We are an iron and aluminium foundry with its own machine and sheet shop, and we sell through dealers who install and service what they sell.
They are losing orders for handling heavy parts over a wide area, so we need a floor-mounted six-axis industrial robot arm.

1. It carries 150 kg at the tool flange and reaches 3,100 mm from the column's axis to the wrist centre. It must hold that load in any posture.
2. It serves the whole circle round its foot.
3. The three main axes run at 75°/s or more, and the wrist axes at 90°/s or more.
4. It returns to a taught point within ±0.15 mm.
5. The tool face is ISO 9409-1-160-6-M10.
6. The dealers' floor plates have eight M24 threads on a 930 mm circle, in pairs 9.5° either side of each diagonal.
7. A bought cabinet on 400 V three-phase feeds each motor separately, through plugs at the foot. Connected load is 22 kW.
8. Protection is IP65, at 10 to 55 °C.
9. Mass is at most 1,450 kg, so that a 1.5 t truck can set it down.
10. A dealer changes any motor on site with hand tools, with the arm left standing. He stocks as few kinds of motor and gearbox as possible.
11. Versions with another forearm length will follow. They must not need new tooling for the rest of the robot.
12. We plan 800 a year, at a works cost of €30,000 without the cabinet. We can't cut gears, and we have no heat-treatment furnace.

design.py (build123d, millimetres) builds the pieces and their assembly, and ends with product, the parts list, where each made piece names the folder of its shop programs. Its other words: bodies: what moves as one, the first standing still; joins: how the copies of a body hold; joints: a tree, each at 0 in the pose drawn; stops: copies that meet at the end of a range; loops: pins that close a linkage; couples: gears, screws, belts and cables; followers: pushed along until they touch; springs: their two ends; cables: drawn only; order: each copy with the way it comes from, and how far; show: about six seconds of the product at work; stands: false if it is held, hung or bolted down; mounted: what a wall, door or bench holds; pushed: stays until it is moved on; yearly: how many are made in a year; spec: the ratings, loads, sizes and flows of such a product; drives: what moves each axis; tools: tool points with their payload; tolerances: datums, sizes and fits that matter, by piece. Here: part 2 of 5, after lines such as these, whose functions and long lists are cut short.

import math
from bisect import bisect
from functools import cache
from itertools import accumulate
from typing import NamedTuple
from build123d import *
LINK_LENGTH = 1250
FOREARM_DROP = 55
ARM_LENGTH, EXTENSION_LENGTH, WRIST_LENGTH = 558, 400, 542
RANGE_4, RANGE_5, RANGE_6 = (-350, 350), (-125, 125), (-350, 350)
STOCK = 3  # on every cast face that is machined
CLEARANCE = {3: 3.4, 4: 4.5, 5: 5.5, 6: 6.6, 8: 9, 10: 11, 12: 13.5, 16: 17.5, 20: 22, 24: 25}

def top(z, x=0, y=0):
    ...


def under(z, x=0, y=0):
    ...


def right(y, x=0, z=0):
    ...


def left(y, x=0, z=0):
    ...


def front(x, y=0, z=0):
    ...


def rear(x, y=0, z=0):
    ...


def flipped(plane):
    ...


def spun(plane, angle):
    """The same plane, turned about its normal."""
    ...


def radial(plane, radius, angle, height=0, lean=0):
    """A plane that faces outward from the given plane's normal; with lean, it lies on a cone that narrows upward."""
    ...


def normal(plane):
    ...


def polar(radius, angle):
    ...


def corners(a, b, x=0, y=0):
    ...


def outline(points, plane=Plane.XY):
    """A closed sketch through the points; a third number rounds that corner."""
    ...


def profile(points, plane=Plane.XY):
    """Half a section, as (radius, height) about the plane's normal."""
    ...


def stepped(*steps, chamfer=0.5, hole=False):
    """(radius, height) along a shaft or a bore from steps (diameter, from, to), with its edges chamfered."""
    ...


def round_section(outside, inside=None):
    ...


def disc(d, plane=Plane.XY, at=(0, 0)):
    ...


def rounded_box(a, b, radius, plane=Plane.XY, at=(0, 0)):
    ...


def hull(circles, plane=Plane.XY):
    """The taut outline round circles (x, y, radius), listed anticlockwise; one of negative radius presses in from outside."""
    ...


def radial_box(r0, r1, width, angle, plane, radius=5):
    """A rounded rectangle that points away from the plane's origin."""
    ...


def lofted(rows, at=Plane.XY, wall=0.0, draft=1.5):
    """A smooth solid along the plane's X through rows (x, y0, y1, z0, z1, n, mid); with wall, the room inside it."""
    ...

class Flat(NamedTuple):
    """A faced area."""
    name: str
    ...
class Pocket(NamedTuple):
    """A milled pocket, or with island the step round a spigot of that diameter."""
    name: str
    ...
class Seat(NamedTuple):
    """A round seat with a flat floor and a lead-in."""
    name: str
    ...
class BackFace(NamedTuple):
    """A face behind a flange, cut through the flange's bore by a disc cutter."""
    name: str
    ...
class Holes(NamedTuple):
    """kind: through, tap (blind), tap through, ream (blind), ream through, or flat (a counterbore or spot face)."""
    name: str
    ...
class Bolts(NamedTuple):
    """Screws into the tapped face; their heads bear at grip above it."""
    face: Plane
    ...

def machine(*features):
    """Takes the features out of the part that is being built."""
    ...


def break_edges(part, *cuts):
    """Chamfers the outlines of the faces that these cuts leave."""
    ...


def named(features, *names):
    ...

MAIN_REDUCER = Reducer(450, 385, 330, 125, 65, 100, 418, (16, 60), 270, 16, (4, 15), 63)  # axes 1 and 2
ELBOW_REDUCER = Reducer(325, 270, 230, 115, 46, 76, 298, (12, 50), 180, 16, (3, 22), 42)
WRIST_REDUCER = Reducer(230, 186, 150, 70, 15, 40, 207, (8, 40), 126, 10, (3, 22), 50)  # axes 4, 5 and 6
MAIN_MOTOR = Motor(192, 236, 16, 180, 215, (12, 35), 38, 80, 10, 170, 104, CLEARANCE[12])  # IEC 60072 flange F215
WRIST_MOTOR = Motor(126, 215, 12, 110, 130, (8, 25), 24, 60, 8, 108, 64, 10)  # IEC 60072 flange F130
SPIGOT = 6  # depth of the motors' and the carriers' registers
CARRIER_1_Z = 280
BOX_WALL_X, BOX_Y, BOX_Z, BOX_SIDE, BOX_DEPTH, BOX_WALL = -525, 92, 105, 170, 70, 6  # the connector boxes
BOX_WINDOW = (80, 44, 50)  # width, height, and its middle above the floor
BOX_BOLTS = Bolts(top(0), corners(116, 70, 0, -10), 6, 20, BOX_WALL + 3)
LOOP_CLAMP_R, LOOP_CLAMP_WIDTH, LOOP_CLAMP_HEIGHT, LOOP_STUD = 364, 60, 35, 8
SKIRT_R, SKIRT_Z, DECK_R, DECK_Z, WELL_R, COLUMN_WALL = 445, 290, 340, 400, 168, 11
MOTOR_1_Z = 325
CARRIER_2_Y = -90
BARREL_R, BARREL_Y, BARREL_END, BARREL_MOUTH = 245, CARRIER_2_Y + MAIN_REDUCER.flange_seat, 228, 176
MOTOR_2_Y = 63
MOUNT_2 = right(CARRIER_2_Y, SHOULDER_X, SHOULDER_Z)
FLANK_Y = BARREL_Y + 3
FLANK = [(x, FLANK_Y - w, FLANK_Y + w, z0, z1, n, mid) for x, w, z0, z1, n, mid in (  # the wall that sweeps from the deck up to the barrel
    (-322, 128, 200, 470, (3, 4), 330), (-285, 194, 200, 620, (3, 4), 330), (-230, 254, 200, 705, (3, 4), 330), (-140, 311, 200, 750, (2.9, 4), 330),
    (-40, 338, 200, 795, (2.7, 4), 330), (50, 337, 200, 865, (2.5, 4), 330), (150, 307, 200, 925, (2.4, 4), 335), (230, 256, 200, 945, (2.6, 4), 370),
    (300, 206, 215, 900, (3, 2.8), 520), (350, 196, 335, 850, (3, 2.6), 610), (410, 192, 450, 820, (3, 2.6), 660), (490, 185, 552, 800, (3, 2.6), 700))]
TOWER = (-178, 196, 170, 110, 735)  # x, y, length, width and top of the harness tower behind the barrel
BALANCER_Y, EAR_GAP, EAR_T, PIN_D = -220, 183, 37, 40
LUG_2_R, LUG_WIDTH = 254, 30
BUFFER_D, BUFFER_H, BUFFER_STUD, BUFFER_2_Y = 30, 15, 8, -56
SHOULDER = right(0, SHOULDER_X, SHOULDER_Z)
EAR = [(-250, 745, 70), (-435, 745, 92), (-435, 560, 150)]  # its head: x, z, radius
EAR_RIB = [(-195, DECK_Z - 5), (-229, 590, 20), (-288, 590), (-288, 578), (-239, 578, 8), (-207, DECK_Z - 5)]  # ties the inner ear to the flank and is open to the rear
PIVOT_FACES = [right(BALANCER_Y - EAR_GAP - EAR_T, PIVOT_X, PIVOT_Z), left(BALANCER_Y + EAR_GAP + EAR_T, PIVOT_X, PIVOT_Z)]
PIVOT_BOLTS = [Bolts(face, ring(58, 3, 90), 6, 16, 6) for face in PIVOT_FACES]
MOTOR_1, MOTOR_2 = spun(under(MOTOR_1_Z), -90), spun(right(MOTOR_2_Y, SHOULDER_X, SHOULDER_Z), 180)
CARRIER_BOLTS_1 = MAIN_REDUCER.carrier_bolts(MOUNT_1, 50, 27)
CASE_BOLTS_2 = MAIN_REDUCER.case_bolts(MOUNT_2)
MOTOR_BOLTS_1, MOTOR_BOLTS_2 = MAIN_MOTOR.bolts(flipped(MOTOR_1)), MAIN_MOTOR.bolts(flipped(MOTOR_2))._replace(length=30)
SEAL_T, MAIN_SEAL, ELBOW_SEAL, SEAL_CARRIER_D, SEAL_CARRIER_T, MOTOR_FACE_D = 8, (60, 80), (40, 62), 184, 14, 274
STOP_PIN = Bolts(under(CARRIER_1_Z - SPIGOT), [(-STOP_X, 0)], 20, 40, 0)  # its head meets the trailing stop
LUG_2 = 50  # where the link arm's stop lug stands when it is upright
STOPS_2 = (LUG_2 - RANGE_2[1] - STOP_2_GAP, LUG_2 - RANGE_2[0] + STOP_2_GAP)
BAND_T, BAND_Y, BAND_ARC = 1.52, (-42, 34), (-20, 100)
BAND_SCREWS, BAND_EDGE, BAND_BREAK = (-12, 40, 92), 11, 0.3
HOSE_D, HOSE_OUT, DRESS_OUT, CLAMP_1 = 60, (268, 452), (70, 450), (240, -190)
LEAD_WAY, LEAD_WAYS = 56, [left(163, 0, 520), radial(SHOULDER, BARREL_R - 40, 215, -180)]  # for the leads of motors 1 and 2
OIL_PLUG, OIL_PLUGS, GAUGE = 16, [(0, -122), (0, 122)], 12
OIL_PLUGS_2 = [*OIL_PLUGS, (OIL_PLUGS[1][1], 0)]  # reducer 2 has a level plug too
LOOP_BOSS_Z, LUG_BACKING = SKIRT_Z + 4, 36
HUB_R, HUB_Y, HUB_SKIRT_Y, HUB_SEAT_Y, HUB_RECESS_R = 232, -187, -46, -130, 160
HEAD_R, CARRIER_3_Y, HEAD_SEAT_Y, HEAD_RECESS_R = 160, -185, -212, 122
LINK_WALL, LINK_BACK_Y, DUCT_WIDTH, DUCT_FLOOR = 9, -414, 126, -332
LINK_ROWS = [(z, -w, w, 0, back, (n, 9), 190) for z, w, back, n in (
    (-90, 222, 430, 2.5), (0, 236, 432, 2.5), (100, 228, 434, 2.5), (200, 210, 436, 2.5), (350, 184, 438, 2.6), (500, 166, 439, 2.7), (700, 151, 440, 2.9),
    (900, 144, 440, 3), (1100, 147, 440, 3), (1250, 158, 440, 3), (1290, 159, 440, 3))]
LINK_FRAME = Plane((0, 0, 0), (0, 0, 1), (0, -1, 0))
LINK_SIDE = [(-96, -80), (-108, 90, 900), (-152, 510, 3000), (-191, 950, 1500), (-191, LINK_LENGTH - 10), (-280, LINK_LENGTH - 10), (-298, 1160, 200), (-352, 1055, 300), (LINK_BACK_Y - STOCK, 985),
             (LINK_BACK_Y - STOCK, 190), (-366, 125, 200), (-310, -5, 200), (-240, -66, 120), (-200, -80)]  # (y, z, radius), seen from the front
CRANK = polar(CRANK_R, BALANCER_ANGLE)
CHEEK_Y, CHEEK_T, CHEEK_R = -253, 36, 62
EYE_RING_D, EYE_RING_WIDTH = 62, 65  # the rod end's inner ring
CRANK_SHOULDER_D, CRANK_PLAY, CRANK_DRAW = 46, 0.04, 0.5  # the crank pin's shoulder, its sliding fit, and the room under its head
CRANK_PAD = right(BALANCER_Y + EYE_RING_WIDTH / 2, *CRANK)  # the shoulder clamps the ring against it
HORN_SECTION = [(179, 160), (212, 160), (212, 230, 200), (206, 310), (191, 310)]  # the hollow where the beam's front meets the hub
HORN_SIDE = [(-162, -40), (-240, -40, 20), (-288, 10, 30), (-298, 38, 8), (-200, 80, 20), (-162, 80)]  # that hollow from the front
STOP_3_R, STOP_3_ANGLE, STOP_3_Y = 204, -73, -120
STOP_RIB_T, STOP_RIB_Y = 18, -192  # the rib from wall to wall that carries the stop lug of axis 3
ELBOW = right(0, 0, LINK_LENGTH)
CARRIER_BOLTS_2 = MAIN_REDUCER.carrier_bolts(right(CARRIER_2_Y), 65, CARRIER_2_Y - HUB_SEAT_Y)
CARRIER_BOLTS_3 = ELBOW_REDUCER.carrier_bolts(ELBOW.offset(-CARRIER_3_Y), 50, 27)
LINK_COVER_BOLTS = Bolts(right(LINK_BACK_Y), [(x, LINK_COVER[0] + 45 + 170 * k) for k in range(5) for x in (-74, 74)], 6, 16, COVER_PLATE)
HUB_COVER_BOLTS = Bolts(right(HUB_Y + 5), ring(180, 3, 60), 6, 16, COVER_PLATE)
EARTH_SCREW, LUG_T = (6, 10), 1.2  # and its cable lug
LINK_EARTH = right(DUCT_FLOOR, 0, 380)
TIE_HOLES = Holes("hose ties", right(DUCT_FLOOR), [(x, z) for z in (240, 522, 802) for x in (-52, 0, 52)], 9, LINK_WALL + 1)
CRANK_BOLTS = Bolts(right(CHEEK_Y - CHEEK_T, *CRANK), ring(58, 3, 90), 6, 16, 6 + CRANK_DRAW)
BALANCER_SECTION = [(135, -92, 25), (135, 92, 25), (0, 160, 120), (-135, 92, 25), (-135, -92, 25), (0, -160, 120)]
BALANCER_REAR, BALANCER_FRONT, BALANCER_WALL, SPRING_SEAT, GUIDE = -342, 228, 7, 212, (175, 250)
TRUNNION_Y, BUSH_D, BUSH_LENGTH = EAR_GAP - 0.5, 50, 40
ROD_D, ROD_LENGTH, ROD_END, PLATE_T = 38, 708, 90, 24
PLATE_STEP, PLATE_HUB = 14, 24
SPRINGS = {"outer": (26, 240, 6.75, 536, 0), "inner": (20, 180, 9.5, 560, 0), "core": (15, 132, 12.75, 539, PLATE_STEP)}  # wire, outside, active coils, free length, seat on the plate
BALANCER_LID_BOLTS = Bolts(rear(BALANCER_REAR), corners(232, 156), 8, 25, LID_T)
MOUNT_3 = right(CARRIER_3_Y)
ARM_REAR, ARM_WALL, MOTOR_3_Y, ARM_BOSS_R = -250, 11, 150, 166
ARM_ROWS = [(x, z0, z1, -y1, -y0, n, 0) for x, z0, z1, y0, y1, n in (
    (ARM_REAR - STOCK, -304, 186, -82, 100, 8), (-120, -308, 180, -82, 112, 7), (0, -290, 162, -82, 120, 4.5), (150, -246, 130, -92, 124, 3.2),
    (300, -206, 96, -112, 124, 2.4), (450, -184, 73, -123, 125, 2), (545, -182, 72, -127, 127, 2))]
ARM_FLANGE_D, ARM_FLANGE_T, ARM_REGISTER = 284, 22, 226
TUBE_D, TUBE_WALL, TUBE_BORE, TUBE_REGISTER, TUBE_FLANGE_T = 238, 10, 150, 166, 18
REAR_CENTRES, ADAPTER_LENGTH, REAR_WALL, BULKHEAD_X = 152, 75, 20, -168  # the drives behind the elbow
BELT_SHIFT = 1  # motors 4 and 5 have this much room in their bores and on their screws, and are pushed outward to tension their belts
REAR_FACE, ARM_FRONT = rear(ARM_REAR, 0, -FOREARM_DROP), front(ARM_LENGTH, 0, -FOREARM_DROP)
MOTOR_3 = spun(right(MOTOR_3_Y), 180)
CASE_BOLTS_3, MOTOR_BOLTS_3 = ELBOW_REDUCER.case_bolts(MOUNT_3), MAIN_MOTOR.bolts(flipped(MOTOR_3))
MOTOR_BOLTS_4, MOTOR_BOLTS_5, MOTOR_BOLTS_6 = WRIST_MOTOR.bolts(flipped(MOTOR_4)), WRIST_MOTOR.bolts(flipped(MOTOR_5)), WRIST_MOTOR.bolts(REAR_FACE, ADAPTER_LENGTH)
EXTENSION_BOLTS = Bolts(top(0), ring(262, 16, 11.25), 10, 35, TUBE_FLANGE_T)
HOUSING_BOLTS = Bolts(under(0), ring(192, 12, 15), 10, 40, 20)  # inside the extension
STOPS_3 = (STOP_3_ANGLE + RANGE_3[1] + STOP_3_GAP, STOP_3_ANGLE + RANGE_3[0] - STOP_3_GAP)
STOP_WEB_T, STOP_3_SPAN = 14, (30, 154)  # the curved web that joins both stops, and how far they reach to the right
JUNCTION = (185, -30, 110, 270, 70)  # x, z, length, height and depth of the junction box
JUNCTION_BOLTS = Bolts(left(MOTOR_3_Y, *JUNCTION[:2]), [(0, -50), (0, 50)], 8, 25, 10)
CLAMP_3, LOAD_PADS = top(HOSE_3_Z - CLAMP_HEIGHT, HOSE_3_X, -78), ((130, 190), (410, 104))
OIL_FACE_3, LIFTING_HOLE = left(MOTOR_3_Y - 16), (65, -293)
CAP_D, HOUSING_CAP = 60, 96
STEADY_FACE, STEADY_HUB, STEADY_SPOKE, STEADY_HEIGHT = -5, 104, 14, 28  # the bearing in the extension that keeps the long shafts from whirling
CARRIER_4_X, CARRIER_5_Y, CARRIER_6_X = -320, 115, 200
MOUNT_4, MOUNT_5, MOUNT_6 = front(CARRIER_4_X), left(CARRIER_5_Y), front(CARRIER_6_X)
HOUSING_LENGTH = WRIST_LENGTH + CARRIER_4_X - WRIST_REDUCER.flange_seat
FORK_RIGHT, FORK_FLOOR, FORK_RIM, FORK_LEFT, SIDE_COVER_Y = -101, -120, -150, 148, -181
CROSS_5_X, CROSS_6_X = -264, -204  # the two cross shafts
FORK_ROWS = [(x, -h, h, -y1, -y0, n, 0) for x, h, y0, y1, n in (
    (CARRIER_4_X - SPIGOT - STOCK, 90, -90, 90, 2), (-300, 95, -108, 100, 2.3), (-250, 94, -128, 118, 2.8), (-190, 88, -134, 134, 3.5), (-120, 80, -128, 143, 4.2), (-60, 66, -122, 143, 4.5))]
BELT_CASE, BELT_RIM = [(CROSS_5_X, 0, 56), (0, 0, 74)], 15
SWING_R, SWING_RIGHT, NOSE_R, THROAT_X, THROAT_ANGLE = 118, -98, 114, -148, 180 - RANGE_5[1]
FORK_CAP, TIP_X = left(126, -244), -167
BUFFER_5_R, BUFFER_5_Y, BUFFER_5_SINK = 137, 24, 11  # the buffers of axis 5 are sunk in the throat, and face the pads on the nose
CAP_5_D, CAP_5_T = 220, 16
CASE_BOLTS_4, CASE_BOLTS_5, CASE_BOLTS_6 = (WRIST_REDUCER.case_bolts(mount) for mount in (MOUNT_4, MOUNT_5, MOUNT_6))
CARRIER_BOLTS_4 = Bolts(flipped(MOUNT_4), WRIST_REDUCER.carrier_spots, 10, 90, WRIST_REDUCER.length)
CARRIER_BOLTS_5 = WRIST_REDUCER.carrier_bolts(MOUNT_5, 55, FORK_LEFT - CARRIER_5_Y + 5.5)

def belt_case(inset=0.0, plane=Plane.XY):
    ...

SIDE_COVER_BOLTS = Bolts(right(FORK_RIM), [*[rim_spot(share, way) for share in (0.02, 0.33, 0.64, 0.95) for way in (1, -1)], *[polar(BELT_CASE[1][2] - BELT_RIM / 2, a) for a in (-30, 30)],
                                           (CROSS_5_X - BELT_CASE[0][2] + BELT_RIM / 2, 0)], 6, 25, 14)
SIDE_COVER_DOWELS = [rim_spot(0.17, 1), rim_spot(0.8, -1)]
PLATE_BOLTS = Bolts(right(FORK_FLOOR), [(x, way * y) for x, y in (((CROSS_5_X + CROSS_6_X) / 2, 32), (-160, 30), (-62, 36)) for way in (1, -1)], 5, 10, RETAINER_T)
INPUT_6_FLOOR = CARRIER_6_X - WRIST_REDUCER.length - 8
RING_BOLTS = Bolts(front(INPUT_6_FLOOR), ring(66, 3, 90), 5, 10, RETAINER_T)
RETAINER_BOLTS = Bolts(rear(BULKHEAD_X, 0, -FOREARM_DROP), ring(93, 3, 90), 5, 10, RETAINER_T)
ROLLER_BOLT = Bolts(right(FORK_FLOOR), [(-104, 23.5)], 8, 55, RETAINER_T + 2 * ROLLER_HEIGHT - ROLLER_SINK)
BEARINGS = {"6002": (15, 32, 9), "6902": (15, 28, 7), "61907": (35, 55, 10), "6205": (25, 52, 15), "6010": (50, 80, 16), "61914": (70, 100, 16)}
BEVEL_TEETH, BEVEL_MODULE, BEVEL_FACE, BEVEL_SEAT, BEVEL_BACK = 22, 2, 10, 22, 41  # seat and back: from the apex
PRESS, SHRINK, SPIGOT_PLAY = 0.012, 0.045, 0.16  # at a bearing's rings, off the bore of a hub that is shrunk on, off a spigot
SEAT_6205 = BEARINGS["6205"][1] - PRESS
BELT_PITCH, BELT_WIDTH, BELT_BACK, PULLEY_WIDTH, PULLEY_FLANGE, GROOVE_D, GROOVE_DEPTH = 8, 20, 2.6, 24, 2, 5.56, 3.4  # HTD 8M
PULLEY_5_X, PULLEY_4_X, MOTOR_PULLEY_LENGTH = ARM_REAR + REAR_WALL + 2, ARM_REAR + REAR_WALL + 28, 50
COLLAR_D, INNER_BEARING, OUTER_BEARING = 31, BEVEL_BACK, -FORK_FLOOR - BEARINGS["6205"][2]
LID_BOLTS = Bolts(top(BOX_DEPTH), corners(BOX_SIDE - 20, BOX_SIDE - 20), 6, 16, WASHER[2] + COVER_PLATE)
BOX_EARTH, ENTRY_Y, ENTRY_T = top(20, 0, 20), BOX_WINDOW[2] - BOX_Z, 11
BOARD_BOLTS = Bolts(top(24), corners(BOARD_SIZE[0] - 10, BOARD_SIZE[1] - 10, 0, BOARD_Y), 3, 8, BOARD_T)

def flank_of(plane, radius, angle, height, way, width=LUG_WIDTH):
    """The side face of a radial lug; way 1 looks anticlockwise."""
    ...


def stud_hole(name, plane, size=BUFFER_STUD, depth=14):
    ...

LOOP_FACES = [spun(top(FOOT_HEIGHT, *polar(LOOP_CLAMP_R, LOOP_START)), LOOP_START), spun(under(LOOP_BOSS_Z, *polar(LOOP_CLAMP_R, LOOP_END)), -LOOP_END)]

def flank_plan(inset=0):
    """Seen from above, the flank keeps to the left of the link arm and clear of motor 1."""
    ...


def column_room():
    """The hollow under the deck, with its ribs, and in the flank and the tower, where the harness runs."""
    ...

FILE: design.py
@cache
def cast_column(lean=0):
    """With lean, the flank lies that much inside its size."""
    boss, barrel, (x, y, length, width, height) = CARRIER_1_Z - SPIGOT - STOCK, flipped(SHOULDER), TOWER
    outer, inner = (face.origin.Y for face in PIVOT_FACES)
    with BuildPart() as tower:
        extrude(rounded_box(length, width, 40, top(DECK_Z - 20), (x, y)), height - DECK_Z + 20, taper=1)
        fillet(tower.edges().group_by(Axis.Z)[-1], 24)
    with BuildPart() as part:
        add(lofted(FLANK, wall=lean, draft=0))
        extrude(flank_plan(), 700, mode=Mode.INTERSECT)
        add(tower.part)
        revolve(profile([(0, boss), (WELL_R + 18, boss), (WELL_R + 19, SKIRT_Z), (SKIRT_R, SKIRT_Z, 4), (SKIRT_R - 1, SKIRT_Z + 19, 8),
                         (DECK_R + 6, SKIRT_Z + 30, 18), (DECK_R, DECK_Z, 14), (0, DECK_Z)]), Axis.Z)
        revolve(profile([(0, BARREL_Y - STOCK), (BARREL_R, BARREL_Y - STOCK), (BARREL_R, 70, 400), (BARREL_R - 9, 175, 130), (BARREL_R - 46, BARREL_END, 12), (0, BARREL_END)], barrel), normal(barrel))
        ears = [outline([(-40, SKIRT_Z + 14), (-40, SKIRT_Z + 22), (-212, 385, 110), *EAR, (-310, SKIRT_Z + 14, 30)], right(outer + EAR_T - 4)),
                outline([(-190, DECK_Z - 10), *EAR, (-335, SKIRT_Z + 26)], right(inner - 2))]
        extrude(ears, EAR_T - 6)  # the balancer's ears
        extrude(outline(EAR_RIB, right(FLANK_Y + 4)), FLANK_Y - inner + 10)
        extrude([disc(d, face.offset(low)) for face in PIVOT_FACES for d, low in ((96, -8), (60, -EAR_T - STOCK))], 8 + STOCK)
        extrude(outline([(-335, outer + 20, 12), (-130, outer + 20, 12), (-40, -335), (-300, -20), (-335, -20, 10)], top(SKIRT_Z + 16)), DECK_Z - SKIRT_Z - 18)  # the tray that carries them
        extrude(outline([(-324, outer + EAR_T + 2, 10), (-134, outer + EAR_T + 2, 10), (-50, -322, 6), (-134, -280), (-280, -138), (-324, -160, 10)], top(SKIRT_Z - 5)), DECK_Z - SKIRT_Z - 8, mode=Mode.SUBTRACT)
        stops = [radial_box(BARREL_R - 9, LUG_2_R + 19, LUG_WIDTH + LUG_BACKING, angle, SHOULDER.offset(-MOTOR_2_Y), 6).translate(face.z_dir * -LUG_BACKING / 2) for angle, face in zip(STOPS_2, BUFFERS_2)]
        extrude(stops, MOTOR_2_Y - BUFFER_2_Y + BUFFER_D / 2)  # the stops of axis 2
        revolve(profile([(362, SKIRT_Z + 18), (SKIRT_R - 5, SKIRT_Z + 14), (SKIRT_R - 5, SKIRT_Z + 34), (362, SKIRT_Z + 34)], spun(Plane.XY, 75)), Axis.Z, 30)  # a pad for the vise's jaw
        add(column_room(), mode=Mode.SUBTRACT)
        extrude(disc(48, top(boss), STOP_PIN.spots[0]), 56)
        extrude(disc(30, LOOP_FACES[1].offset(STOCK)), -22)
        revolve(profile([(0, MOTOR_1_Z + STOCK), (WELL_R - 6, MOTOR_1_Z + STOCK, 6), (WELL_R, DECK_Z + 5), (0, DECK_Z + 5)]), Axis.Z, mode=Mode.SUBTRACT)
        revolve(profile([(0, MOTOR_2_Y + STOCK), (BARREL_R - 14, MOTOR_2_Y + STOCK, 10), (BARREL_R - 21, 168, 110), (BARREL_R - 54, BARREL_END - 13, 8), (BARREL_MOUTH, BARREL_END - 13, 3),
                         (BARREL_MOUTH, BARREL_END - 6), (BARREL_MOUTH + 8, BARREL_END + 2), (BARREL_MOUTH + 70, 330), (0, 330)], barrel), normal(barrel), mode=Mode.SUBTRACT)
        ribs = [profile([(150, MOTOR_2_Y), (BARREL_R - 12, MOTOR_2_Y), (BARREL_R - 12, 140), (150, MOTOR_2_Y + 12)], spun(barrel, 60 * k)) for k in range(6)]
        extrude(ribs, 5, both=True)
        ways = [disc(HOSE_D + 14, left(-10, *HOSE_OUT)), disc(HOSE_D + 14, front(-340, *DRESS_OUT)), *[disc(LEAD_WAY, face.offset(-15)) for face in LEAD_WAYS]]
        extrude(ways, 64, mode=Mode.SUBTRACT)  # cable ways
    return part.part


def motor_seat(motor, mount, name):
    return Seat(name, flipped(mount), motor.spigot_d, SPIGOT)


def motor_way(name, face, motor):
    """From a reducer's side: the seal carrier's seat, the motor's register, and behind it the motor's face."""
    depth = (face.origin - motor.origin).dot(face.z_dir) - SPIGOT
    return [Seat(f"seal carrier {name}", face, SEAL_CARRIER_D, depth), Seat(f"motor {name} register", face.offset(-depth), MAIN_MOTOR.spigot_d, SPIGOT + STOCK + 1, lead=0),
            BackFace(f"motor {name} face", face.offset(-depth - SPIGOT), MOTOR_FACE_D, 6, MAIN_MOTOR.spigot_d)]


BUFFERS_2 = [flank_of(SHOULDER, LUG_2_R, angle, -BUFFER_2_Y, way) for angle, way in zip(STOPS_2, (1, -1))]
BAND_FACES = [radial(SHOULDER, BARREL_R, angle, BAND_EDGE - BAND_Y[1]) for angle in BAND_SCREWS]
GAUGE_1, FILLER_1, COLUMN_EARTH = top(DECK_Z, *polar(300, -112)), top(MOTOR_1_Z, *OIL_PLUGS[0]), top(MOTOR_1_Z, *polar(122, 158))
DECK_THREADS = Holes("bracket threads", top(DECK_Z), [polar(250, angle) for angle in (-158, -103, -78, -58)], 10, COLUMN_WALL + 1, "tap through")
COLUMN_CUTS = [
    Flat("carrier boss", STOP_PIN.face, disc(2 * WELL_R + 44)), Flat("stop pin boss", STOP_PIN.face, disc(52, at=STOP_PIN.spots[0])), STOP_PIN.tapped("stop pin"),
    Seat("carrier register", STOP_PIN.face, MAIN_REDUCER.carrier_d, SPIGOT), *motor_way(1, under(CARRIER_1_Z), MOTOR_1),
    CARRIER_BOLTS_1.sunk("carrier 1", 22), CARRIER_BOLTS_1.clear("carrier 1"), MOTOR_BOLTS_1.tapped("motor 1"), stud_hole("hose clamp", top(DECK_Z, *CLAMP_1), 12, 15)._replace(kind="tap through"),
    Pocket("reducer 2 face", SHOULDER.offset(-BARREL_Y), disc(2 * BARREL_R - 24), 0), MAIN_REDUCER.seat(MOUNT_2), CASE_BOLTS_2.tapped("reducer 2"),
    *motor_way(2, MOUNT_2.offset(-MAIN_REDUCER.length - 2), MOTOR_2), MOTOR_BOLTS_2.tapped("motor 2"), Holes("oil plugs", flipped(MOTOR_2), OIL_PLUGS_2, OIL_PLUG, 27, "tap through"),
    Seat("oil pocket", under(CARRIER_1_Z, 0, -108), 42, 6, lead=0), Holes("oil way", FILLER_1, [(0, 0)], 9, MOTOR_1_Z - CARRIER_1_Z - 5), stud_hole("filler", FILLER_1, OIL_PLUG, 15),
    stud_hole("earth", COLUMN_EARTH, EARTH_SCREW[0], 11),
    Holes("loop clamp boss", LOOP_FACES[1], [(0, 0)], 34, 0, "flat", STOCK + 1), stud_hole("loop clamp", LOOP_FACES[1], LOOP_STUD, 12),
    *[cut for face, bolts in zip(PIVOT_FACES, PIVOT_BOLTS) for cut in (Pocket("ear", face, disc(80), 0), Seat("balancer pin", face, PIN_D, EAR_T + STOCK + 1),
                                                                     BackFace("thrust face", face.offset(-EAR_T), 64, 5, PIN_D), bolts.tapped("balancer pin"))],
    DECK_THREADS, *[stud_hole("buffer", face) for face in BUFFERS_2], *[stud_hole("band", face, 6, 12) for face in BAND_FACES], stud_hole("gauge", GAUGE_1, GAUGE, 13)._replace(kind="tap through")]


def make_column():
    with BuildPart() as part:
        add(cast_column())
        machine(*COLUMN_CUTS)
    return part.part


# ================================================================ link arm
def duct(grow=0):
    """The trough for the hoses in the link arm's back."""
    floor = [(-500, 60), (DUCT_FLOOR + grow, 60), (DUCT_FLOOR + grow, 880, 400), (DUCT_FLOOR + 100 + grow, 1170), (-500, 1170)]
    return outline(floor, front(0)), DUCT_WIDTH / 2 + grow


@cache
def link_room():
    """The ribbed pocket that opens to the link arm's inner side."""
    with BuildPart() as part:
        add(lofted(LINK_ROWS, LINK_FRAME, LINK_WALL))
        extrude(outline([(40, -20), (40, 1200), (-276, 1200), (-286, 1155), (-342, 1045), (LINK_BACK_Y + 18, 972), (LINK_BACK_Y + 18, 215), (-345, 125), (-275, 60), (-190, 100)], front(-300)), 600, mode=Mode.INTERSECT)
        extrude([disc(2 * HUB_RECESS_R + 76, right(-10)), disc(2 * HEAD_R - 4, ELBOW.offset(-10))], 500, mode=Mode.SUBTRACT)
        extrude(outline([(-100, -40), (-100, 60), (-214, 196), (-330, 196), (-330, -40)], right(-10)), 500, mode=Mode.SUBTRACT)
        extrude(*duct(LINK_WALL), both=True, mode=Mode.SUBTRACT)
        extrude([disc(24, right(LINK_BACK_Y + 34), spot) for spot in LINK_COVER_BOLTS.spots], 40, mode=Mode.SUBTRACT)
        for way in (1, -1):  # crossed ribs
            ribs = [outline([(-way * half, z0 + 12 * way), (way * half, z1 + 12 * way), (way * half, z1 + 10 + 12 * way), (-way * half, z0 + 10 + 12 * way)], right(y))
                    for z0, z1, half, y in ((235, 510, 215, -200), (535, 790, 180, -222), (815, 1050, 160, -232))]
            extrude(ribs, 300, mode=Mode.SUBTRACT)
        extrude(radial_box(STOP_3_R - STOP_RIB_T / 2, STOP_3_R + STOP_RIB_T / 2, 500, STOP_3_ANGLE, ELBOW.offset(-STOP_RIB_Y)), 300, mode=Mode.SUBTRACT)
    return part.part


GAUGE_2, GAUGE_3 = radial(right(-122), HUB_R + 10, -48), left(STOP_3_Y - 16, 116, 965)


@cache
def cast_link_arm():
    hub_face = -CARRIER_2_Y - SPIGOT - STOCK
    with BuildPart() as horn_room:
        revolve(profile(HORN_SECTION, spun(right(0), 180)), Axis.Y)
        extrude(outline(HORN_SIDE, front(0)), HUB_R, mode=Mode.INTERSECT)
    with BuildPart() as part:
        add(lofted(LINK_ROWS, LINK_FRAME))
        extrude(outline(LINK_SIDE, front(-300)), 600, mode=Mode.INTERSECT)
        add(link_room(), mode=Mode.SUBTRACT)
        revolve(profile([(0, -HUB_SKIRT_Y - STOCK), (HUB_R - 5, -HUB_SKIRT_Y - STOCK), (HUB_R - 4, 84), (HUB_R, 90), (HUB_R - 2, -HUB_Y, 8), (0, -HUB_Y)], right(0)), Axis.Y)
        revolve(profile([(0, -CARRIER_3_Y - SPIGOT - STOCK), (HEAD_R + 2, -CARRIER_3_Y - SPIGOT - STOCK), (HEAD_R + 2, 240), (HEAD_R - 4, 278, 10), (0, 278)], ELBOW), normal(ELBOW))
        extrude(radial_box(HUB_R - 10, LUG_2_R + 17, LUG_WIDTH, LUG_2, right(HUB_SKIRT_Y - 2), 6), 90)  # the stop lug of axis 2
        extrude(radial_box(STOP_3_R - 24, STOP_3_R + 26, LUG_WIDTH + 14, STOP_3_ANGLE, ELBOW.offset(-STOP_3_Y), 14), 150)  # the stop lug of axis 3
        extrude(hull([(116, 965, 18), (138, 965, 4)], right(GAUGE_3.origin.Y)), 110)  # the bosses of the mastering gauges
        extrude(disc(30, GAUGE_2), -18)
        revolve(profile([(0, -HUB_Y - 1), (HUB_RECESS_R + 6, -HUB_Y - 1), (HUB_RECESS_R + 32, 470), (0, 470)], right(0)), Axis.Y, mode=Mode.SUBTRACT)  # the arch over the hub
        extrude(*duct(), both=True, mode=Mode.SUBTRACT)
        extrude(outline([(-130, -110), (-118, 10, 30), (-222, 180, 20), (-330, 180), (-330, -110)], right(HUB_Y + 1)), HUB_Y + 1 - CHEEK_Y, mode=Mode.SUBTRACT)  # room for the balancer's rod
        extrude(hull([(*CRANK, CHEEK_R), (-160, 130, 36)], right(CHEEK_Y)), CHEEK_T + STOCK)
        extrude(disc(104, CRANK_BOLTS.face.offset(STOCK)), 100, taper=-10, mode=Mode.SUBTRACT)
        skirt = HUB_R - 16
        revolve(profile([(0, 20), (skirt, 20), (skirt, -HUB_Y - 14, 12), (HUB_RECESS_R + 14, -HUB_Y - 14, 12), (HUB_RECESS_R + 14, hub_face + 18), (HUB_RECESS_R + 22, hub_face), (0, hub_face)], right(0)), Axis.Y, mode=Mode.SUBTRACT)
        extrude([disc(74, right(HUB_Y + 62), CRANK), *[radial_box(HUB_RECESS_R + 8, skirt + 4, 12, 45 * k + 30, right(HUB_Y + 62), 2) for k in range(8)]], 56)  # the crank pin's boss, and ribs
        extrude(disc(EYE_RING_D - 4, CRANK_PAD.offset(STOCK)), -10)
        add(horn_room.part, mode=Mode.SUBTRACT)
        revolve(profile([(0, -HUB_SEAT_Y + STOCK), (HUB_RECESS_R - 2, -HUB_SEAT_Y + STOCK, 5), (HUB_RECESS_R, -HUB_Y + 5), (0, -HUB_Y + 5)], right(0)), Axis.Y, mode=Mode.SUBTRACT)
        extrude([disc(26, right(HUB_SEAT_Y), spot) for spot in HUB_COVER_BOLTS.spots], HUB_SEAT_Y - HUB_Y - 5 + STOCK)
        revolve(profile([(0, -HEAD_SEAT_Y + STOCK), (HEAD_RECESS_R + 14, -HEAD_SEAT_Y + STOCK, 12), (HEAD_RECESS_R + 30, 420), (0, 420)], ELBOW), normal(ELBOW), mode=Mode.SUBTRACT)
    return part.part


LINK_CUTS = [
    Flat("hub skirt", left(HUB_SKIRT_Y), disc(2 * HUB_R + 4)), Pocket("hub face", left(CARRIER_2_Y + SPIGOT), disc(MAIN_REDUCER.body_d), 0),
    Seat("carrier 2 register", left(CARRIER_2_Y + SPIGOT), MAIN_REDUCER.carrier_d, SPIGOT),
    Flat("head face", left(CARRIER_3_Y + SPIGOT, 0, LINK_LENGTH), disc(2 * HEAD_R + 14)), Seat("carrier 3 register", left(CARRIER_3_Y + SPIGOT, 0, LINK_LENGTH), ELBOW_REDUCER.carrier_d, SPIGOT),
    Flat("cover face", right(LINK_BACK_Y), rounded_box(400, 840, 0, at=(0, 590))), LINK_COVER_BOLTS.tapped("duct cover"),
    CARRIER_BOLTS_2.sunk("carrier 2", STOCK + 1), CARRIER_BOLTS_2.clear("carrier 2"), CARRIER_BOLTS_3.sunk("carrier 3", STOCK + 1), CARRIER_BOLTS_3.clear("carrier 3"),
    Holes("hub cover bosses", HUB_COVER_BOLTS.face, HUB_COVER_BOLTS.spots, 28, 0, "flat", STOCK + 5), HUB_COVER_BOLTS.tapped("hub cover"),
    Pocket("cheek", CRANK_BOLTS.face, disc(84), 0), Seat("crank pin", CRANK_BOLTS.face, CRANK_SHOULDER_D, CHEEK_T + 1), CRANK_BOLTS.tapped("crank pin"),
    Seat("crank pin register", CRANK_PAD, PIN_D, 34, lead=0), Holes("crank pad", CRANK_PAD, [(0, 0)], CRANK_SHOULDER_D - 1, 0, "flat", 5), BackFace("crank pad", CRANK_PAD.offset(5), EYE_RING_D, 5, CRANK_SHOULDER_D),
    stud_hole("gauge", GAUGE_2, GAUGE, 12), stud_hole("gauge", GAUGE_3, GAUGE), TIE_HOLES, stud_hole("earth", LINK_EARTH, EARTH_SCREW[0], LINK_WALL + 1)._replace(kind="tap through")]


def make_link_arm():
    with BuildPart() as part:
        add(cast_link_arm())
        machine(*LINK_CUTS)
    return part.part


# ================================================================ arm, extension and wrist castings
def bearing_seat(name, plane, size, extra=0, **more):
    return Seat(name, plane, BEARINGS[size][1] - PRESS, BEARINGS[size][2] + extra, **more)


@cache
def cast_arm():
    face_3, (x, z) = -CARRIER_3_Y - ELBOW_REDUCER.flange_seat, JUNCTION[:2]
    cup, (root, tip) = face_3 - ELBOW_REDUCER.seat(MOUNT_3).depth - 14, STOP_3_SPAN
    with BuildPart() as room:
        add(lofted(ARM_ROWS, right(0), ARM_WALL))
        extrude(rounded_box(400, 800, 0, front(ARM_REAR + REAR_WALL)), ARM_LENGTH - ARM_REAR - REAR_WALL - 30, mode=Mode.INTERSECT)
        extrude(disc(2 * ARM_BOSS_R - 8, right(-cup)), 100, mode=Mode.SUBTRACT)
        extrude(rounded_box(400, 800, 0, front(BULKHEAD_X - STOCK)), 25, mode=Mode.SUBTRACT)  # the bulkhead, with two windows
        extrude([disc(110, front(BULKHEAD_X - 10, 8, way * REAR_CENTRES - FOREARM_DROP)) for way in (1, -1)], 40)
    with BuildPart() as part:
        add(lofted(ARM_ROWS, right(0)))
        revolve(profile([(0, 30), (ARM_BOSS_R + 3, 30), (ARM_BOSS_R, face_3 + STOCK), (0, face_3 + STOCK)], right(0)), Axis.Y)
        extrude([rounded_box(206, 206, 30, left(30)), rounded_box(44, 136, 20, left(30, x, z))], MOTOR_3_Y + STOCK - 30)  # pads for motor 3 and the junction box
        extrude(disc(ARM_FLANGE_D, ARM_FRONT.offset(-ARM_FLANGE_T)), ARM_FLANGE_T + STOCK)
        extrude([radial_box(ARM_BOSS_R + 6, STOP_3_R + 20, LUG_WIDTH, angle, right(-root), 6) for angle in STOPS_3], tip - root)  # the stops of axis 3
        extrude([radial_box(ARM_BOSS_R - 20, STOP_3_R, LUG_WIDTH - 4, angle, right(-root), 6) for angle in STOPS_3], face_3 - root - 2)
        revolve(profile(corners(STOP_WEB_T, tip - root, STOP_3_R, (root + tip) / 2), spun(right(0), STOPS_3[0])), normal(right(0)), (STOPS_3[1] - STOPS_3[0]) % 360)
        for at, high in LOAD_PADS:  # pads for equipment that the arm carries
            extrude(rounded_box(40, 110, 19, top(high, at, 10)), -90, taper=-2)
        extrude(disc(44, CLAMP_3), -66)
        extrude(outline([(20, -270), (45, -310, 12), (85, -310, 12), (240, -200)], right(-34)), 24)  # the lifting rib
        add(room.part, mode=Mode.SUBTRACT)
        extrude([disc(30, OIL_FACE_3, spot) for spot in OIL_PLUGS], -(OIL_FACE_3.origin.Y + cup + 4))  # oil pipes across to reducer 3
    return part.part


BUFFERS_3 = [flank_of(right(0), STOP_3_R, angle, 137, way) for angle, way in zip(STOPS_3, (-1, 1))]
BULKHEAD, CUP_3 = RETAINER_BOLTS.face, MOUNT_3.offset(-ELBOW_REDUCER.length - 2)
ARM_CUTS = [
    Pocket("reducer 3 face", CASE_BOLTS_3.face, disc(2 * ARM_BOSS_R + 4), 0), ELBOW_REDUCER.seat(MOUNT_3), Seat("seal 3", CUP_3, ELBOW_SEAL[1], SEAL_T),
    Seat("input gear 3", CUP_3.offset(-SEAL_T), 50, 10, lead=0), CASE_BOLTS_3.tapped("reducer 3"),
    Flat("motor 3 face", left(MOTOR_3_Y), rounded_box(340, 300, 0, at=(50, 0))), motor_seat(MAIN_MOTOR, MOTOR_3, "motor 3 register"),
    Seat("motor 3 bore", left(MOTOR_3_Y - SPIGOT), 166, 48, lead=0), MOTOR_BOLTS_3.tapped("motor 3"), JUNCTION_BOLTS.tapped("junction box"),
    Flat("rear face", REAR_FACE, rounded_box(260, 560, 0)),
    *[Seat("wrist motor register", rear(ARM_REAR, 0, k * REAR_CENTRES - FOREARM_DROP), WRIST_MOTOR.spigot_d + 2 * BELT_SHIFT * abs(k), REAR_WALL + 1) for k in (1, 0, -1)],
    *[bolts.tapped("wrist motor", REAR_WALL + 1) for bolts in (MOTOR_BOLTS_4, MOTOR_BOLTS_5, MOTOR_BOLTS_6)],
    Pocket("retainer face", BULKHEAD, disc(107), 0), RETAINER_BOLTS.tapped("retainer"), bearing_seat("shaft 4 bearing", BULKHEAD, "6010", lead=0), Seat("shaft way", BULKHEAD.offset(-BEARINGS["6010"][2]), 72, 8, lead=0),
    Flat("front face", ARM_FRONT, disc(ARM_FLANGE_D + 8)), Seat("extension register", ARM_FRONT, ARM_REGISTER, 32), EXTENSION_BOLTS._replace(face=ARM_FRONT).tapped("extension", ARM_FLANGE_T + 1),
    *[Holes("oil ways", face, OIL_PLUGS, 9, 103) for face in (OIL_FACE_3, CUP_3)], Holes("oil plugs", OIL_FACE_3, OIL_PLUGS, OIL_PLUG, 15, "tap"), Holes("lifting eye", right(-58), [LIFTING_HOLE], 11, 25),
    *[stud_hole("buffer", face) for face in BUFFERS_3], stud_hole("hose clamp", CLAMP_3, 12),
    *[Holes("equipment", top(high, at, 10), [(0, -35), (0, 35)], 10, 15, "tap", 2) for at, high in LOAD_PADS]]
ARM_RIMS = named(ARM_CUTS, "reducer 3 face", "motor 3 face", "rear face", "front face")


def make_arm():
    with BuildPart() as part:
        add(cast_arm())
        machine(*ARM_CUTS)
        break_edges(part, *ARM_RIMS)
    return part.part

@cache
def cast_extension():
    r, inner, grip = TUBE_D / 2, TUBE_D / 2 - TUBE_WALL, HOUSING_BOLTS.grip
    with BuildPart() as part:
        revolve(profile([(ARM_REGISTER / 2 - 7, -5 - STOCK), (ARM_FLANGE_D / 2, -5 - STOCK), (ARM_FLANGE_D / 2, TUBE_FLANGE_T, 2), (r, TUBE_FLANGE_T, 2), (r, EXTENSION_LENGTH + STOCK),
                         (TUBE_BORE / 2, EXTENSION_LENGTH + STOCK), (TUBE_BORE / 2, EXTENSION_LENGTH - grip - STOCK), (inner, EXTENSION_LENGTH - grip - STOCK, 2),
                         (inner, 40, 10), (ARM_REGISTER / 2 - 7, 18, 10)]), Axis.Z)
        web = top(STEADY_FACE - STOCK)
        extrude([disc(STEADY_HUB, web), *[radial_box(30, ARM_REGISTER / 2, STEADY_SPOKE, 120 * k, web, 2) for k in range(3)]], STEADY_HEIGHT)
    return part.part


EXTENSION_CUTS = [
    Flat("spigot end", under(-5), disc(ARM_FLANGE_D + 8)), Pocket("rear flange", under(-5), disc(ARM_FLANGE_D + 40), 5, island=ARM_REGISTER - SPIGOT_PLAY),
    Seat("steady bearing", under(STEADY_FACE), BEARINGS["6010"][1] - PRESS / 2, BEARINGS["6010"][2] + 4, lead=0.5), Seat("shaft way", under(STEADY_FACE + 20), 72, 6, lead=0),
    Flat("front face", top(EXTENSION_LENGTH), disc(TUBE_D + 8)), Seat("wrist register", top(EXTENSION_LENGTH), TUBE_REGISTER, 6),
    BackFace("screw seats", top(EXTENSION_LENGTH - HOUSING_BOLTS.grip), 212, 6, TUBE_BORE),
    Holes("wrist screws", top(EXTENSION_LENGTH), HOUSING_BOLTS.spots, CLEARANCE[10], HOUSING_BOLTS.grip + 1),
    EXTENSION_BOLTS.clear("arm screws").from_behind(TUBE_FLANGE_T)._replace(depth=TUBE_FLANGE_T + 2)]


def make_extension():
    with BuildPart() as part:
        add(cast_extension())
        machine(*EXTENSION_CUTS)
    return part.part


HOUSING_CAP_FACE = radial(top(HOUSING_CAP), TUBE_D / 2 + 1, -30)
GAUGE_4 = radial(top(HOUSING_LENGTH - 24), TUBE_D / 2 + 4, -90)


@cache
def cast_wrist_housing():
    r, inner = TUBE_D / 2, TUBE_D / 2 - TUBE_WALL - 2
    with BuildPart() as part:
        revolve(profile([(TUBE_BORE / 2, -5 - STOCK), (r, -5 - STOCK), (r, 60), (WRIST_REDUCER.flange_d / 2 + 1, HOUSING_LENGTH + STOCK), (TUBE_BORE / 2 + 5, HOUSING_LENGTH + STOCK),
                         (TUBE_BORE / 2 + 5, HOUSING_LENGTH - 40), (inner, HOUSING_LENGTH - 48, 8), (inner, 40, 8), (TUBE_BORE / 2, 30)]), Axis.Z)
        extrude(disc(CAP_D + 18, HOUSING_CAP_FACE), -14)
        extrude(disc(28, GAUGE_4), -12)
        extrude(disc(CAP_D, HOUSING_CAP_FACE.offset(2)), -30, mode=Mode.SUBTRACT)
    return part.part


HOUSING_MOUNT = top(HOUSING_LENGTH + WRIST_REDUCER.flange_seat)
WRIST_HOUSING_CUTS = [
    Flat("spigot end", under(-5), disc(TUBE_D + 8)), Pocket("rear face", under(-5), disc(TUBE_D + 40), 5, island=TUBE_REGISTER - SPIGOT_PLAY), HOUSING_BOLTS.tapped("extension"),
    Flat("front face", top(HOUSING_LENGTH), disc(TUBE_D + 8)), WRIST_REDUCER.seat(HOUSING_MOUNT), WRIST_REDUCER.case_bolts(HOUSING_MOUNT).tapped("reducer 4"),
    stud_hole("gauge", GAUGE_4, GAUGE, 12)]


def make_wrist_housing():
    with BuildPart() as part:
        add(cast_wrist_housing())
        machine(*WRIST_HOUSING_CUTS)
    return part.part


def throat(back=0):
    """What the swing housing sweeps out between the fork's arms."""
    x, reach = THROAT_X - back, 200 / math.tan(math.radians(THROAT_ANGLE))
    return [(x, 0, 24), (x - reach, -200), (200, -200), (200, 200), (x - reach, 200)]


@cache
def cast_fork():
    with BuildPart() as room:  # the bevel gears' chamber
        add(lofted(FORK_ROWS, right(0), 12))
        extrude(rounded_box(200, 300, 0, left(FORK_FLOOR + 16), (-190, 0)), 260, mode=Mode.INTERSECT)
        extrude(hull([(CROSS_5_X - 20, 0, 37), (CROSS_6_X + 30, 0, 37)], right(-BEVEL_BACK + 4)), 90, mode=Mode.SUBTRACT)
        extrude(outline(throat(15), right(200)), 400, mode=Mode.SUBTRACT)
        extrude(hull([(0, 0, 25), (BUFFER_5_Y, 0, 25)], front(TIP_X - 12)), 40, mode=Mode.SUBTRACT)
        for d, depth in ((BUFFER_D + 26, 12), (2 * BUFFER_STUD, 24)):  # the buffers' cups, and the bosses for their studs
            extrude([disc(d, face) for face in BUFFERS_5], -depth, mode=Mode.SUBTRACT)
        extrude(disc(62, front(CARRIER_4_X + 20)), 20)
    with BuildPart() as cheek:
        extrude(hull([(-150, 0, 52), (0, 0, 114)], left(CARRIER_5_Y - 10)), FORK_LEFT - CARRIER_5_Y + 10 - 1)
        fillet(cheek.edges().group_by(Axis.Y)[-1], 3)
    with BuildPart() as part:
        add(lofted(FORK_ROWS, right(0)))
        extrude(belt_case(0, right(FORK_RIGHT + 10)), FORK_RIGHT + 10 - FORK_RIM + STOCK)
        add(cheek.part)
        extrude(disc(CAP_5_D, left(FORK_LEFT - 8)), 8 + STOCK)
        extrude(disc(CAP_D + 18, FORK_CAP.offset(STOCK)), -33)
        extrude(outline(throat(), right(CARRIER_5_Y + 2)), CARRIER_5_Y + 2 - FORK_RIGHT, mode=Mode.SUBTRACT)
        extrude(disc(WRIST_REDUCER.carrier_d, left(CARRIER_5_Y - STOCK)), 10)
        add(room.part, mode=Mode.SUBTRACT)
        extrude(disc(CAP_D - 2 * STOCK, FORK_CAP.offset(10)), -58, mode=Mode.SUBTRACT)
        extrude([disc(BUFFER_D + 2, face) for face in BUFFERS_5], BUFFER_H, mode=Mode.SUBTRACT)
    return part.part


def on_throat(way):
    """The seat of a buffer of axis 5."""
    along, across = Vector(polar(BUFFER_5_R, way * RANGE_5[1])), Vector(polar(1, way * (RANGE_5[1] - 90)))
    point = along + across * THROAT_X * math.sin(math.radians(THROAT_ANGLE))
    return Plane((point.X, BUFFER_5_Y, point.Y), (0, 1, 0), (across.X, 0, across.Y)).offset(-BUFFER_5_SINK)


BUFFERS_5, GAUGE_5 = [on_throat(way) for way in (1, -1)], radial(left(132), 114, -70)
FORK_REAR, FORK_TIP, CARRIER_5_FACE = rear(CARRIER_4_X - SPIGOT), front(TIP_X + 12), left(FORK_LEFT)
FORK_CUTS = [
    Flat("rear face", FORK_REAR, disc(200)), Seat("carrier 4 register", FORK_REAR, WRIST_REDUCER.carrier_d, SPIGOT), bearing_seat("shaft 5 bearing", flipped(MOUNT_4), "6205"),
    Seat("bevel way", rear(CARRIER_4_X + 15), 48, 8, lead=0), CARRIER_BOLTS_4.tapped("carrier 4"),
    bearing_seat("shaft 6 bearing", FORK_TIP, "6002", 12, above=6, lead=0), Seat("shaft 6 way", front(TIP_X - 9), 28, 6, lead=0),
    Flat("cover face", right(FORK_RIM), belt_case(-4)), Pocket("belt chamber", right(FORK_RIM), belt_case(BELT_RIM), FORK_FLOOR - FORK_RIM),
    *[cut for x in (CROSS_5_X, CROSS_6_X) for cut in (Seat("cross shaft bearings", right(FORK_FLOOR, x), SEAT_6205, -FORK_FLOOR - INNER_BEARING), Seat("bevel way", right(-INNER_BEARING, x), 48, 6, lead=0))],
    Seat("support bearing", right(FORK_FLOOR), *BEARINGS["61914"][1:]), Seat("sleeve way", right(FORK_FLOOR + 16), 92, 5, lead=0),
    SIDE_COVER_BOLTS.tapped("side cover"), Holes("cover dowels", right(FORK_RIM), SIDE_COVER_DOWELS, 6, 10, "ream"), PLATE_BOLTS.tapped("bearing plate"), ROLLER_BOLT.tapped("tension rollers"),
    Flat("cap face", CARRIER_5_FACE, disc(CAP_5_D + 4)), Seat("cap register", CARRIER_5_FACE, 90, FORK_LEFT - CARRIER_5_Y + STOCK + 1),
    BackFace("carrier 5 face", left(CARRIER_5_Y), WRIST_REDUCER.carrier_d + 4, 6, 90), Holes("carrier 5", CARRIER_5_FACE, CARRIER_BOLTS_5.spots, CLEARANCE[10], FORK_LEFT - CARRIER_5_Y + 1),
    Pocket("inspection face", FORK_CAP, disc(CAP_D + 20), 0, 8), Seat("inspection hole", FORK_CAP, CAP_D, 44, lead=0),
    *[stud_hole("buffer", face) for face in BUFFERS_5], stud_hole("gauge", GAUGE_5, GAUGE, 12)]
FORK_RIMS = named(FORK_CUTS, "rear face", "cover face", "cap face")


def make_fork():
    with BuildPart() as part:
        add(cast_fork())
        machine(*FORK_CUTS)
        break_edges(part, *FORK_RIMS)
    return part.part


@cache
def cast_side_cover():
    depth = FORK_RIM - SIDE_COVER_Y
    with BuildPart() as part:
        extrude(belt_case(0, top(-STOCK)), depth + STOCK, taper=2)
        fillet(part.edges().group_by(Axis.Z)[-1], 13)
        extrude(disc(46, top(depth - 1)), 5, taper=20)
        extrude(belt_case(BELT_RIM + 3.5, top(-STOCK - 1)), depth + STOCK - 4, taper=2, mode=Mode.SUBTRACT)
        extrude(disc(40, top(depth - 4)), -(4 + STOCK), taper=3)
    return part.part


COVER_BEARING = under(FORK_RIM - SIDE_COVER_Y - 8)
SIDE_COVER_CUTS = [
    Flat("sealing face", under(0), rounded_box(420, 170, 0, at=(-123, 0))), Pocket("bearing boss", COVER_BEARING, disc(50), 0), bearing_seat("through shaft bearing", COVER_BEARING, "6902", 0.5, lead=0.5),
    Holes("dowels", under(0), [(x, -y) for x, y in SIDE_COVER_DOWELS], 6, 8, "ream"),
    SIDE_COVER_BOLTS._replace(face=top(0)).sunk("screw recesses", 20)._replace(d=16), SIDE_COVER_BOLTS._replace(face=top(0)).clear("screws")]
SIDE_COVER_RIMS = named(SIDE_COVER_CUTS, "sealing face")


def make_side_cover():
    with BuildPart() as part:
        add(cast_side_cover())
        machine(*SIDE_COVER_CUTS)
        break_edges(part, *SIDE_COVER_RIMS)
    return part.part


GAUGE_6, NOSE_PADS, CUP_5_BACK = right(-NOSE_R - 2, 145), (top(NOSE_R + 2, 132), under(-NOSE_R - 2, 132)), 28
SLEEVE_SEAT = 69.93  # the sleeve is shrunk in, which closes its bore on the bearings by 0.02


@cache
def cast_swing_housing():
    face_5, face_6 = CASE_BOLTS_5.face.origin.Y + STOCK, CASE_BOLTS_6.face.origin.X + STOCK
    with BuildPart() as room:
        revolve(profile([(0, -BEVEL_BACK + 4), (46, -BEVEL_BACK + 4), (46, -76, 6), (70, -76, 6), (SWING_R - 15, -20, 60), (SWING_R - 15, CUP_5_BACK + 2), (0, CUP_5_BACK + 2)], left(0)), Axis.Y)
        revolve(profile([(0, 48), (63, 48), (82, INPUT_6_FLOOR - 16, 12), (0, INPUT_6_FLOOR - 16)], front(0)), Axis.X)
        extrude(rounded_box(400, 400, 0, left(CUP_5_BACK)), 100, mode=Mode.SUBTRACT)
        extrude(disc(82, front(BEVEL_BACK - 4)), 90, mode=Mode.SUBTRACT)
        extrude(disc(70 - 2 * STOCK, right(0)), 110)
    with BuildPart() as part:
        revolve(profile([(0, SWING_RIGHT), (72, SWING_RIGHT, 6), (SWING_R, -25, 150), (SWING_R, face_5), (0, face_5)], left(0)), Axis.Y)
        revolve(profile([(0, 20), (72, 20), (96, 100, 60), (98, 126, 4), (NOSE_R, 132, 4), (NOSE_R, face_6), (0, face_6)], front(0)), Axis.X)
        extrude([rounded_box(44, 76, 8, face, (-2, 0)) for face in NOSE_PADS], -30)  # flat pads above and below the nose
        extrude(disc(24, GAUGE_6), -20)
        extrude(disc(2 * SWING_R - 4, left(face_5)), 50, mode=Mode.SUBTRACT)
        add(room.part, mode=Mode.SUBTRACT)
    return part.part


CUP_5 = MOUNT_5.offset(-WRIST_REDUCER.length - 2)
SWING_CUTS = [
    Pocket("reducer 5 face", CASE_BOLTS_5.face, disc(2 * SWING_R + 2), 0, 36), WRIST_REDUCER.seat(MOUNT_5), bearing_seat("through shaft bearing", CUP_5, "6002"),
    Seat("through shaft way", CUP_5.offset(-9), 27, 8, lead=0), CASE_BOLTS_5.tapped("reducer 5"),
    Seat("sleeve seat", right(SWING_RIGHT), SLEEVE_SEAT, -SWING_RIGHT - BEVEL_BACK + 6),
    Flat("reducer 6 face", CASE_BOLTS_6.face, disc(2 * NOSE_R + 6)), WRIST_REDUCER.seat(MOUNT_6, 8), Seat("input shaft bearings", RING_BOLTS.face, SEAT_6205, INPUT_6_FLOOR - INNER_BEARING),
    Seat("bevel way", front(INNER_BEARING), 48, 6, lead=0), CASE_BOLTS_6.tapped("reducer 6"), RING_BOLTS.tapped("bearing ring"),
    stud_hole("gauge", GAUGE_6, GAUGE, 12)]


def make_swing_housing():
    with BuildPart() as part:
        add(cast_swing_housing())
        machine(*SWING_CUTS)
    return part.part


# ================================================================ balancer and connector boxes
def balancer_section(plane, inset=0):
    return outline([(y - math.copysign(inset, y) * bool(y), z - math.copysign(inset * (0.62 if y else 1.12), z), r - inset) for y, z, r in BALANCER_SECTION], plane)


TRUNNIONS = [right(-TRUNNION_Y), left(TRUNNION_Y)]


@cache
def cast_balancer_housing():
    with BuildPart() as part:
        extrude(balancer_section(front(BALANCER_REAR - STOCK)), BALANCER_FRONT - BALANCER_REAR + STOCK + 10)
        fillet(part.edges().group_by(Axis.X)[-1], 4)
        extrude(balancer_section(front(BALANCER_FRONT), 12), 12, mode=Mode.SUBTRACT)
        extrude([radial_box(30, 134 if k % 3 == 0 else 146, 9, 60 * k, front(BALANCER_FRONT - 1), 2) for k in range(6)], 9)  # ribs on the spring seat
        extrude([disc(84, face.offset(-55)) for face in TRUNNIONS], 55 + STOCK)
        extrude(balancer_section(front(BALANCER_REAR - 10), BALANCER_WALL), SPRING_SEAT - BALANCER_REAR + 10, mode=Mode.SUBTRACT)
        extrude(disc(80, front(GUIDE[0])), GUIDE[1] - GUIDE[0] + STOCK)
        extrude([disc(26, rear(BALANCER_REAR + 34), spot) for spot in BALANCER_LID_BOLTS.spots], 34 + STOCK)
    return part.part


BALANCER_CUTS = [
    Flat("lid face", BALANCER_LID_BOLTS.face, rounded_box(290, 330, 0)), BALANCER_LID_BOLTS.tapped("lid"),
    Flat("guide face", front(GUIDE[1]), disc(84)), Seat("rod bush", front(GUIDE[1]), 44, GUIDE[1] - GUIDE[0] + 1),
    *[cut for face in TRUNNIONS for cut in (Flat("trunnion", face, disc(90)), Seat("pivot bush", face, BUSH_D, BUSH_LENGTH + 4))]]


def make_balancer_housing():
    with BuildPart() as part:
        add(cast_balancer_housing())
        machine(*BALANCER_CUTS)
    return part.part


@cache
def cast_connector_box():
    width, height, _ = BOX_WINDOW
    floor = BOX_WALL + 3
    with BuildPart() as room:
        extrude(rounded_box(BOX_SIDE - 2 * BOX_WALL, BOX_SIDE - 2 * BOX_WALL, 8, top(BOX_DEPTH + STOCK + 1)), -(BOX_DEPTH + STOCK + 1 - floor - 2), taper=1.5)
        for spots, d, high in ((LID_BOLTS.spots, 19, BOX_DEPTH + STOCK + 2), (BOARD_BOLTS.spots, 9, BOARD_BOLTS.face.origin.Z + 2), ([tuple(BOX_EARTH.origin)[:2]], 15, BOX_EARTH.origin.Z + 2)):
            extrude([disc(d, top(high), spot) for spot in spots], -high, taper=-1.5, mode=Mode.SUBTRACT)
    with BuildPart() as part:
        extrude(rounded_box(BOX_SIDE + 4, BOX_SIDE + 4, 12, top(BOX_DEPTH + STOCK)), -(BOX_DEPTH + 2 * STOCK), taper=1.5)
        add(room.part, mode=Mode.SUBTRACT)
        extrude(rounded_box(width, height - 4, 15, top(floor + 3), (0, ENTRY_Y)), -floor - STOCK - 4, taper=2, mode=Mode.SUBTRACT)
    return part.part


BOX_CUTS = [
    Flat("back", under(0), rounded_box(190, 190, 0)), Flat("lid face", LID_BOLTS.face, rounded_box(190, 190, 0)), LID_BOLTS.tapped("lid"),
    BOX_BOLTS.sunk("screw seats", 3), BOX_BOLTS.clear("screws"), Holes("board posts", BOARD_BOLTS.face, BOARD_BOLTS.spots, 10, 0, "flat", 3), BOARD_BOLTS.tapped("board"),
    Holes("earth post", BOX_EARTH, [(0, 0)], 18, 0, "flat", 3), stud_hole("earth", BOX_EARTH, EARTH_SCREW[0], 11)]


def make_connector_box():
    with BuildPart() as part:
        add(cast_connector_box())
        machine(*BOX_CUTS)
    return part.part


# ================================================================ turned pieces, about their own Z; profiles are (radius, height)
def pin_profile(*shank):
    return stepped(*shank, (75, 0, 6), chamfer=1)


CRANK_SHOULDER = BALANCER_Y - EYE_RING_WIDTH / 2 - CHEEK_Y + CHEEK_T + CRANK_DRAW
PIVOT_PIN = pin_profile((PIN_D, -EAR_T - 0.5 - BUSH_LENGTH, 0))
CRANK_PIN = pin_profile((PIN_D - CRANK_PLAY, -132, -CRANK_SHOULDER), (CRANK_SHOULDER_D - CRANK_PLAY, -CRANK_SHOULDER, 0))
PIN_HOLES = Bolts(top(0), PIVOT_BOLTS[0].spots, 6, 16, 6).clear("screws")


def make_pin(shape):
    with BuildPart() as part:
        revolve(round_section(shape), Axis.Z)
        machine(PIN_HOLES)
    return part.part


def make_pivot_pin():
    return make_pin(PIVOT_PIN)


def make_crank_pin():
    return make_pin(CRANK_PIN)


PILOTS = [SPRINGS[name][1] - 2 * SPRINGS[name][0] - 2 for name in ("inner", "core")]
SPRING_PLATE = (stepped((SPRINGS["outer"][1] + 4, -PLATE_T, 0), (PILOTS[0], 0, PLATE_STEP), (PILOTS[1], PLATE_STEP, PLATE_HUB), chamfer=1),
                stepped((22, -PLATE_T, 0), (ROD_D + 0.1, 0, PLATE_HUB), hole=True))


def make_spring_plate():
    with BuildPart() as part:
        revolve(round_section(*SPRING_PLATE), Axis.Z)
    return part.part


ROD_HOLES = [Holes("ends", face, [(0, 0)], 20, 36, "tap") for face in (under(0), top(ROD_LENGTH))]


def make_balancer_rod():
    with BuildPart() as part:
        extrude(disc(ROD_D), ROD_LENGTH)
        machine(*ROD_HOLES)
    return part.part


ADAPTER = stepped((WRIST_MOTOR.spigot_d - SPIGOT_PLAY, -8, 0), (150, 0, ADAPTER_LENGTH)), stepped((96, -8, ADAPTER_LENGTH - SPIGOT), (WRIST_MOTOR.spigot_d, ADAPTER_LENGTH - SPIGOT, ADAPTER_LENGTH), hole=True)
ADAPTER_HOLES = Holes("motor screws", top(ADAPTER_LENGTH), MOTOR_BOLTS_6.spots, CLEARANCE[8], ADAPTER_LENGTH + 0.5)


def make_motor_adapter():
    with BuildPart() as part:
        revolve(round_section(*ADAPTER), Axis.Z)
        machine(ADAPTER_HOLES)
    return part.part


def tip_d(teeth):
    return round(teeth * BELT_PITCH / math.pi - 1.37, 2)


class Pulley(NamedTuple):
    """An HTD 8M pulley: its teeth start at z = 0, then comes its flange, then its hub; a nose stands before the teeth."""
    teeth: int
    bores: tuple
    key: tuple
    hubs: tuple = ()
    nose: tuple = ()
    screw: float = 0  # height of the set screw in its hub

    @property
    def outside(self):
        d, face = tip_d(self.teeth), PULLEY_WIDTH - PULLEY_FLANGE
        return stepped(*self.nose, (d, 0, face), (d + 6, face, PULLEY_WIDTH), *self.hubs, chamfer=0.4)

    @property
    def inside(self):
        return stepped(*self.bores, hole=True, chamfer=0.4)

    @property
    def keyway(self):
        """Its width, and how far from the axis it ends."""
        width, height, depth = self.key[:3]
        return width, round(self.bores[-1][0] / 2 + height - depth + 0.2, 1)

    @property
    def groove_r(self):
        return tip_d(self.teeth) / 2 - GROOVE_DEPTH + GROOVE_D / 2


JOURNAL_4 = (BULKHEAD_X - PULLEY_4_X, BULKHEAD_X - PULLEY_4_X + BEARINGS["6010"][2])
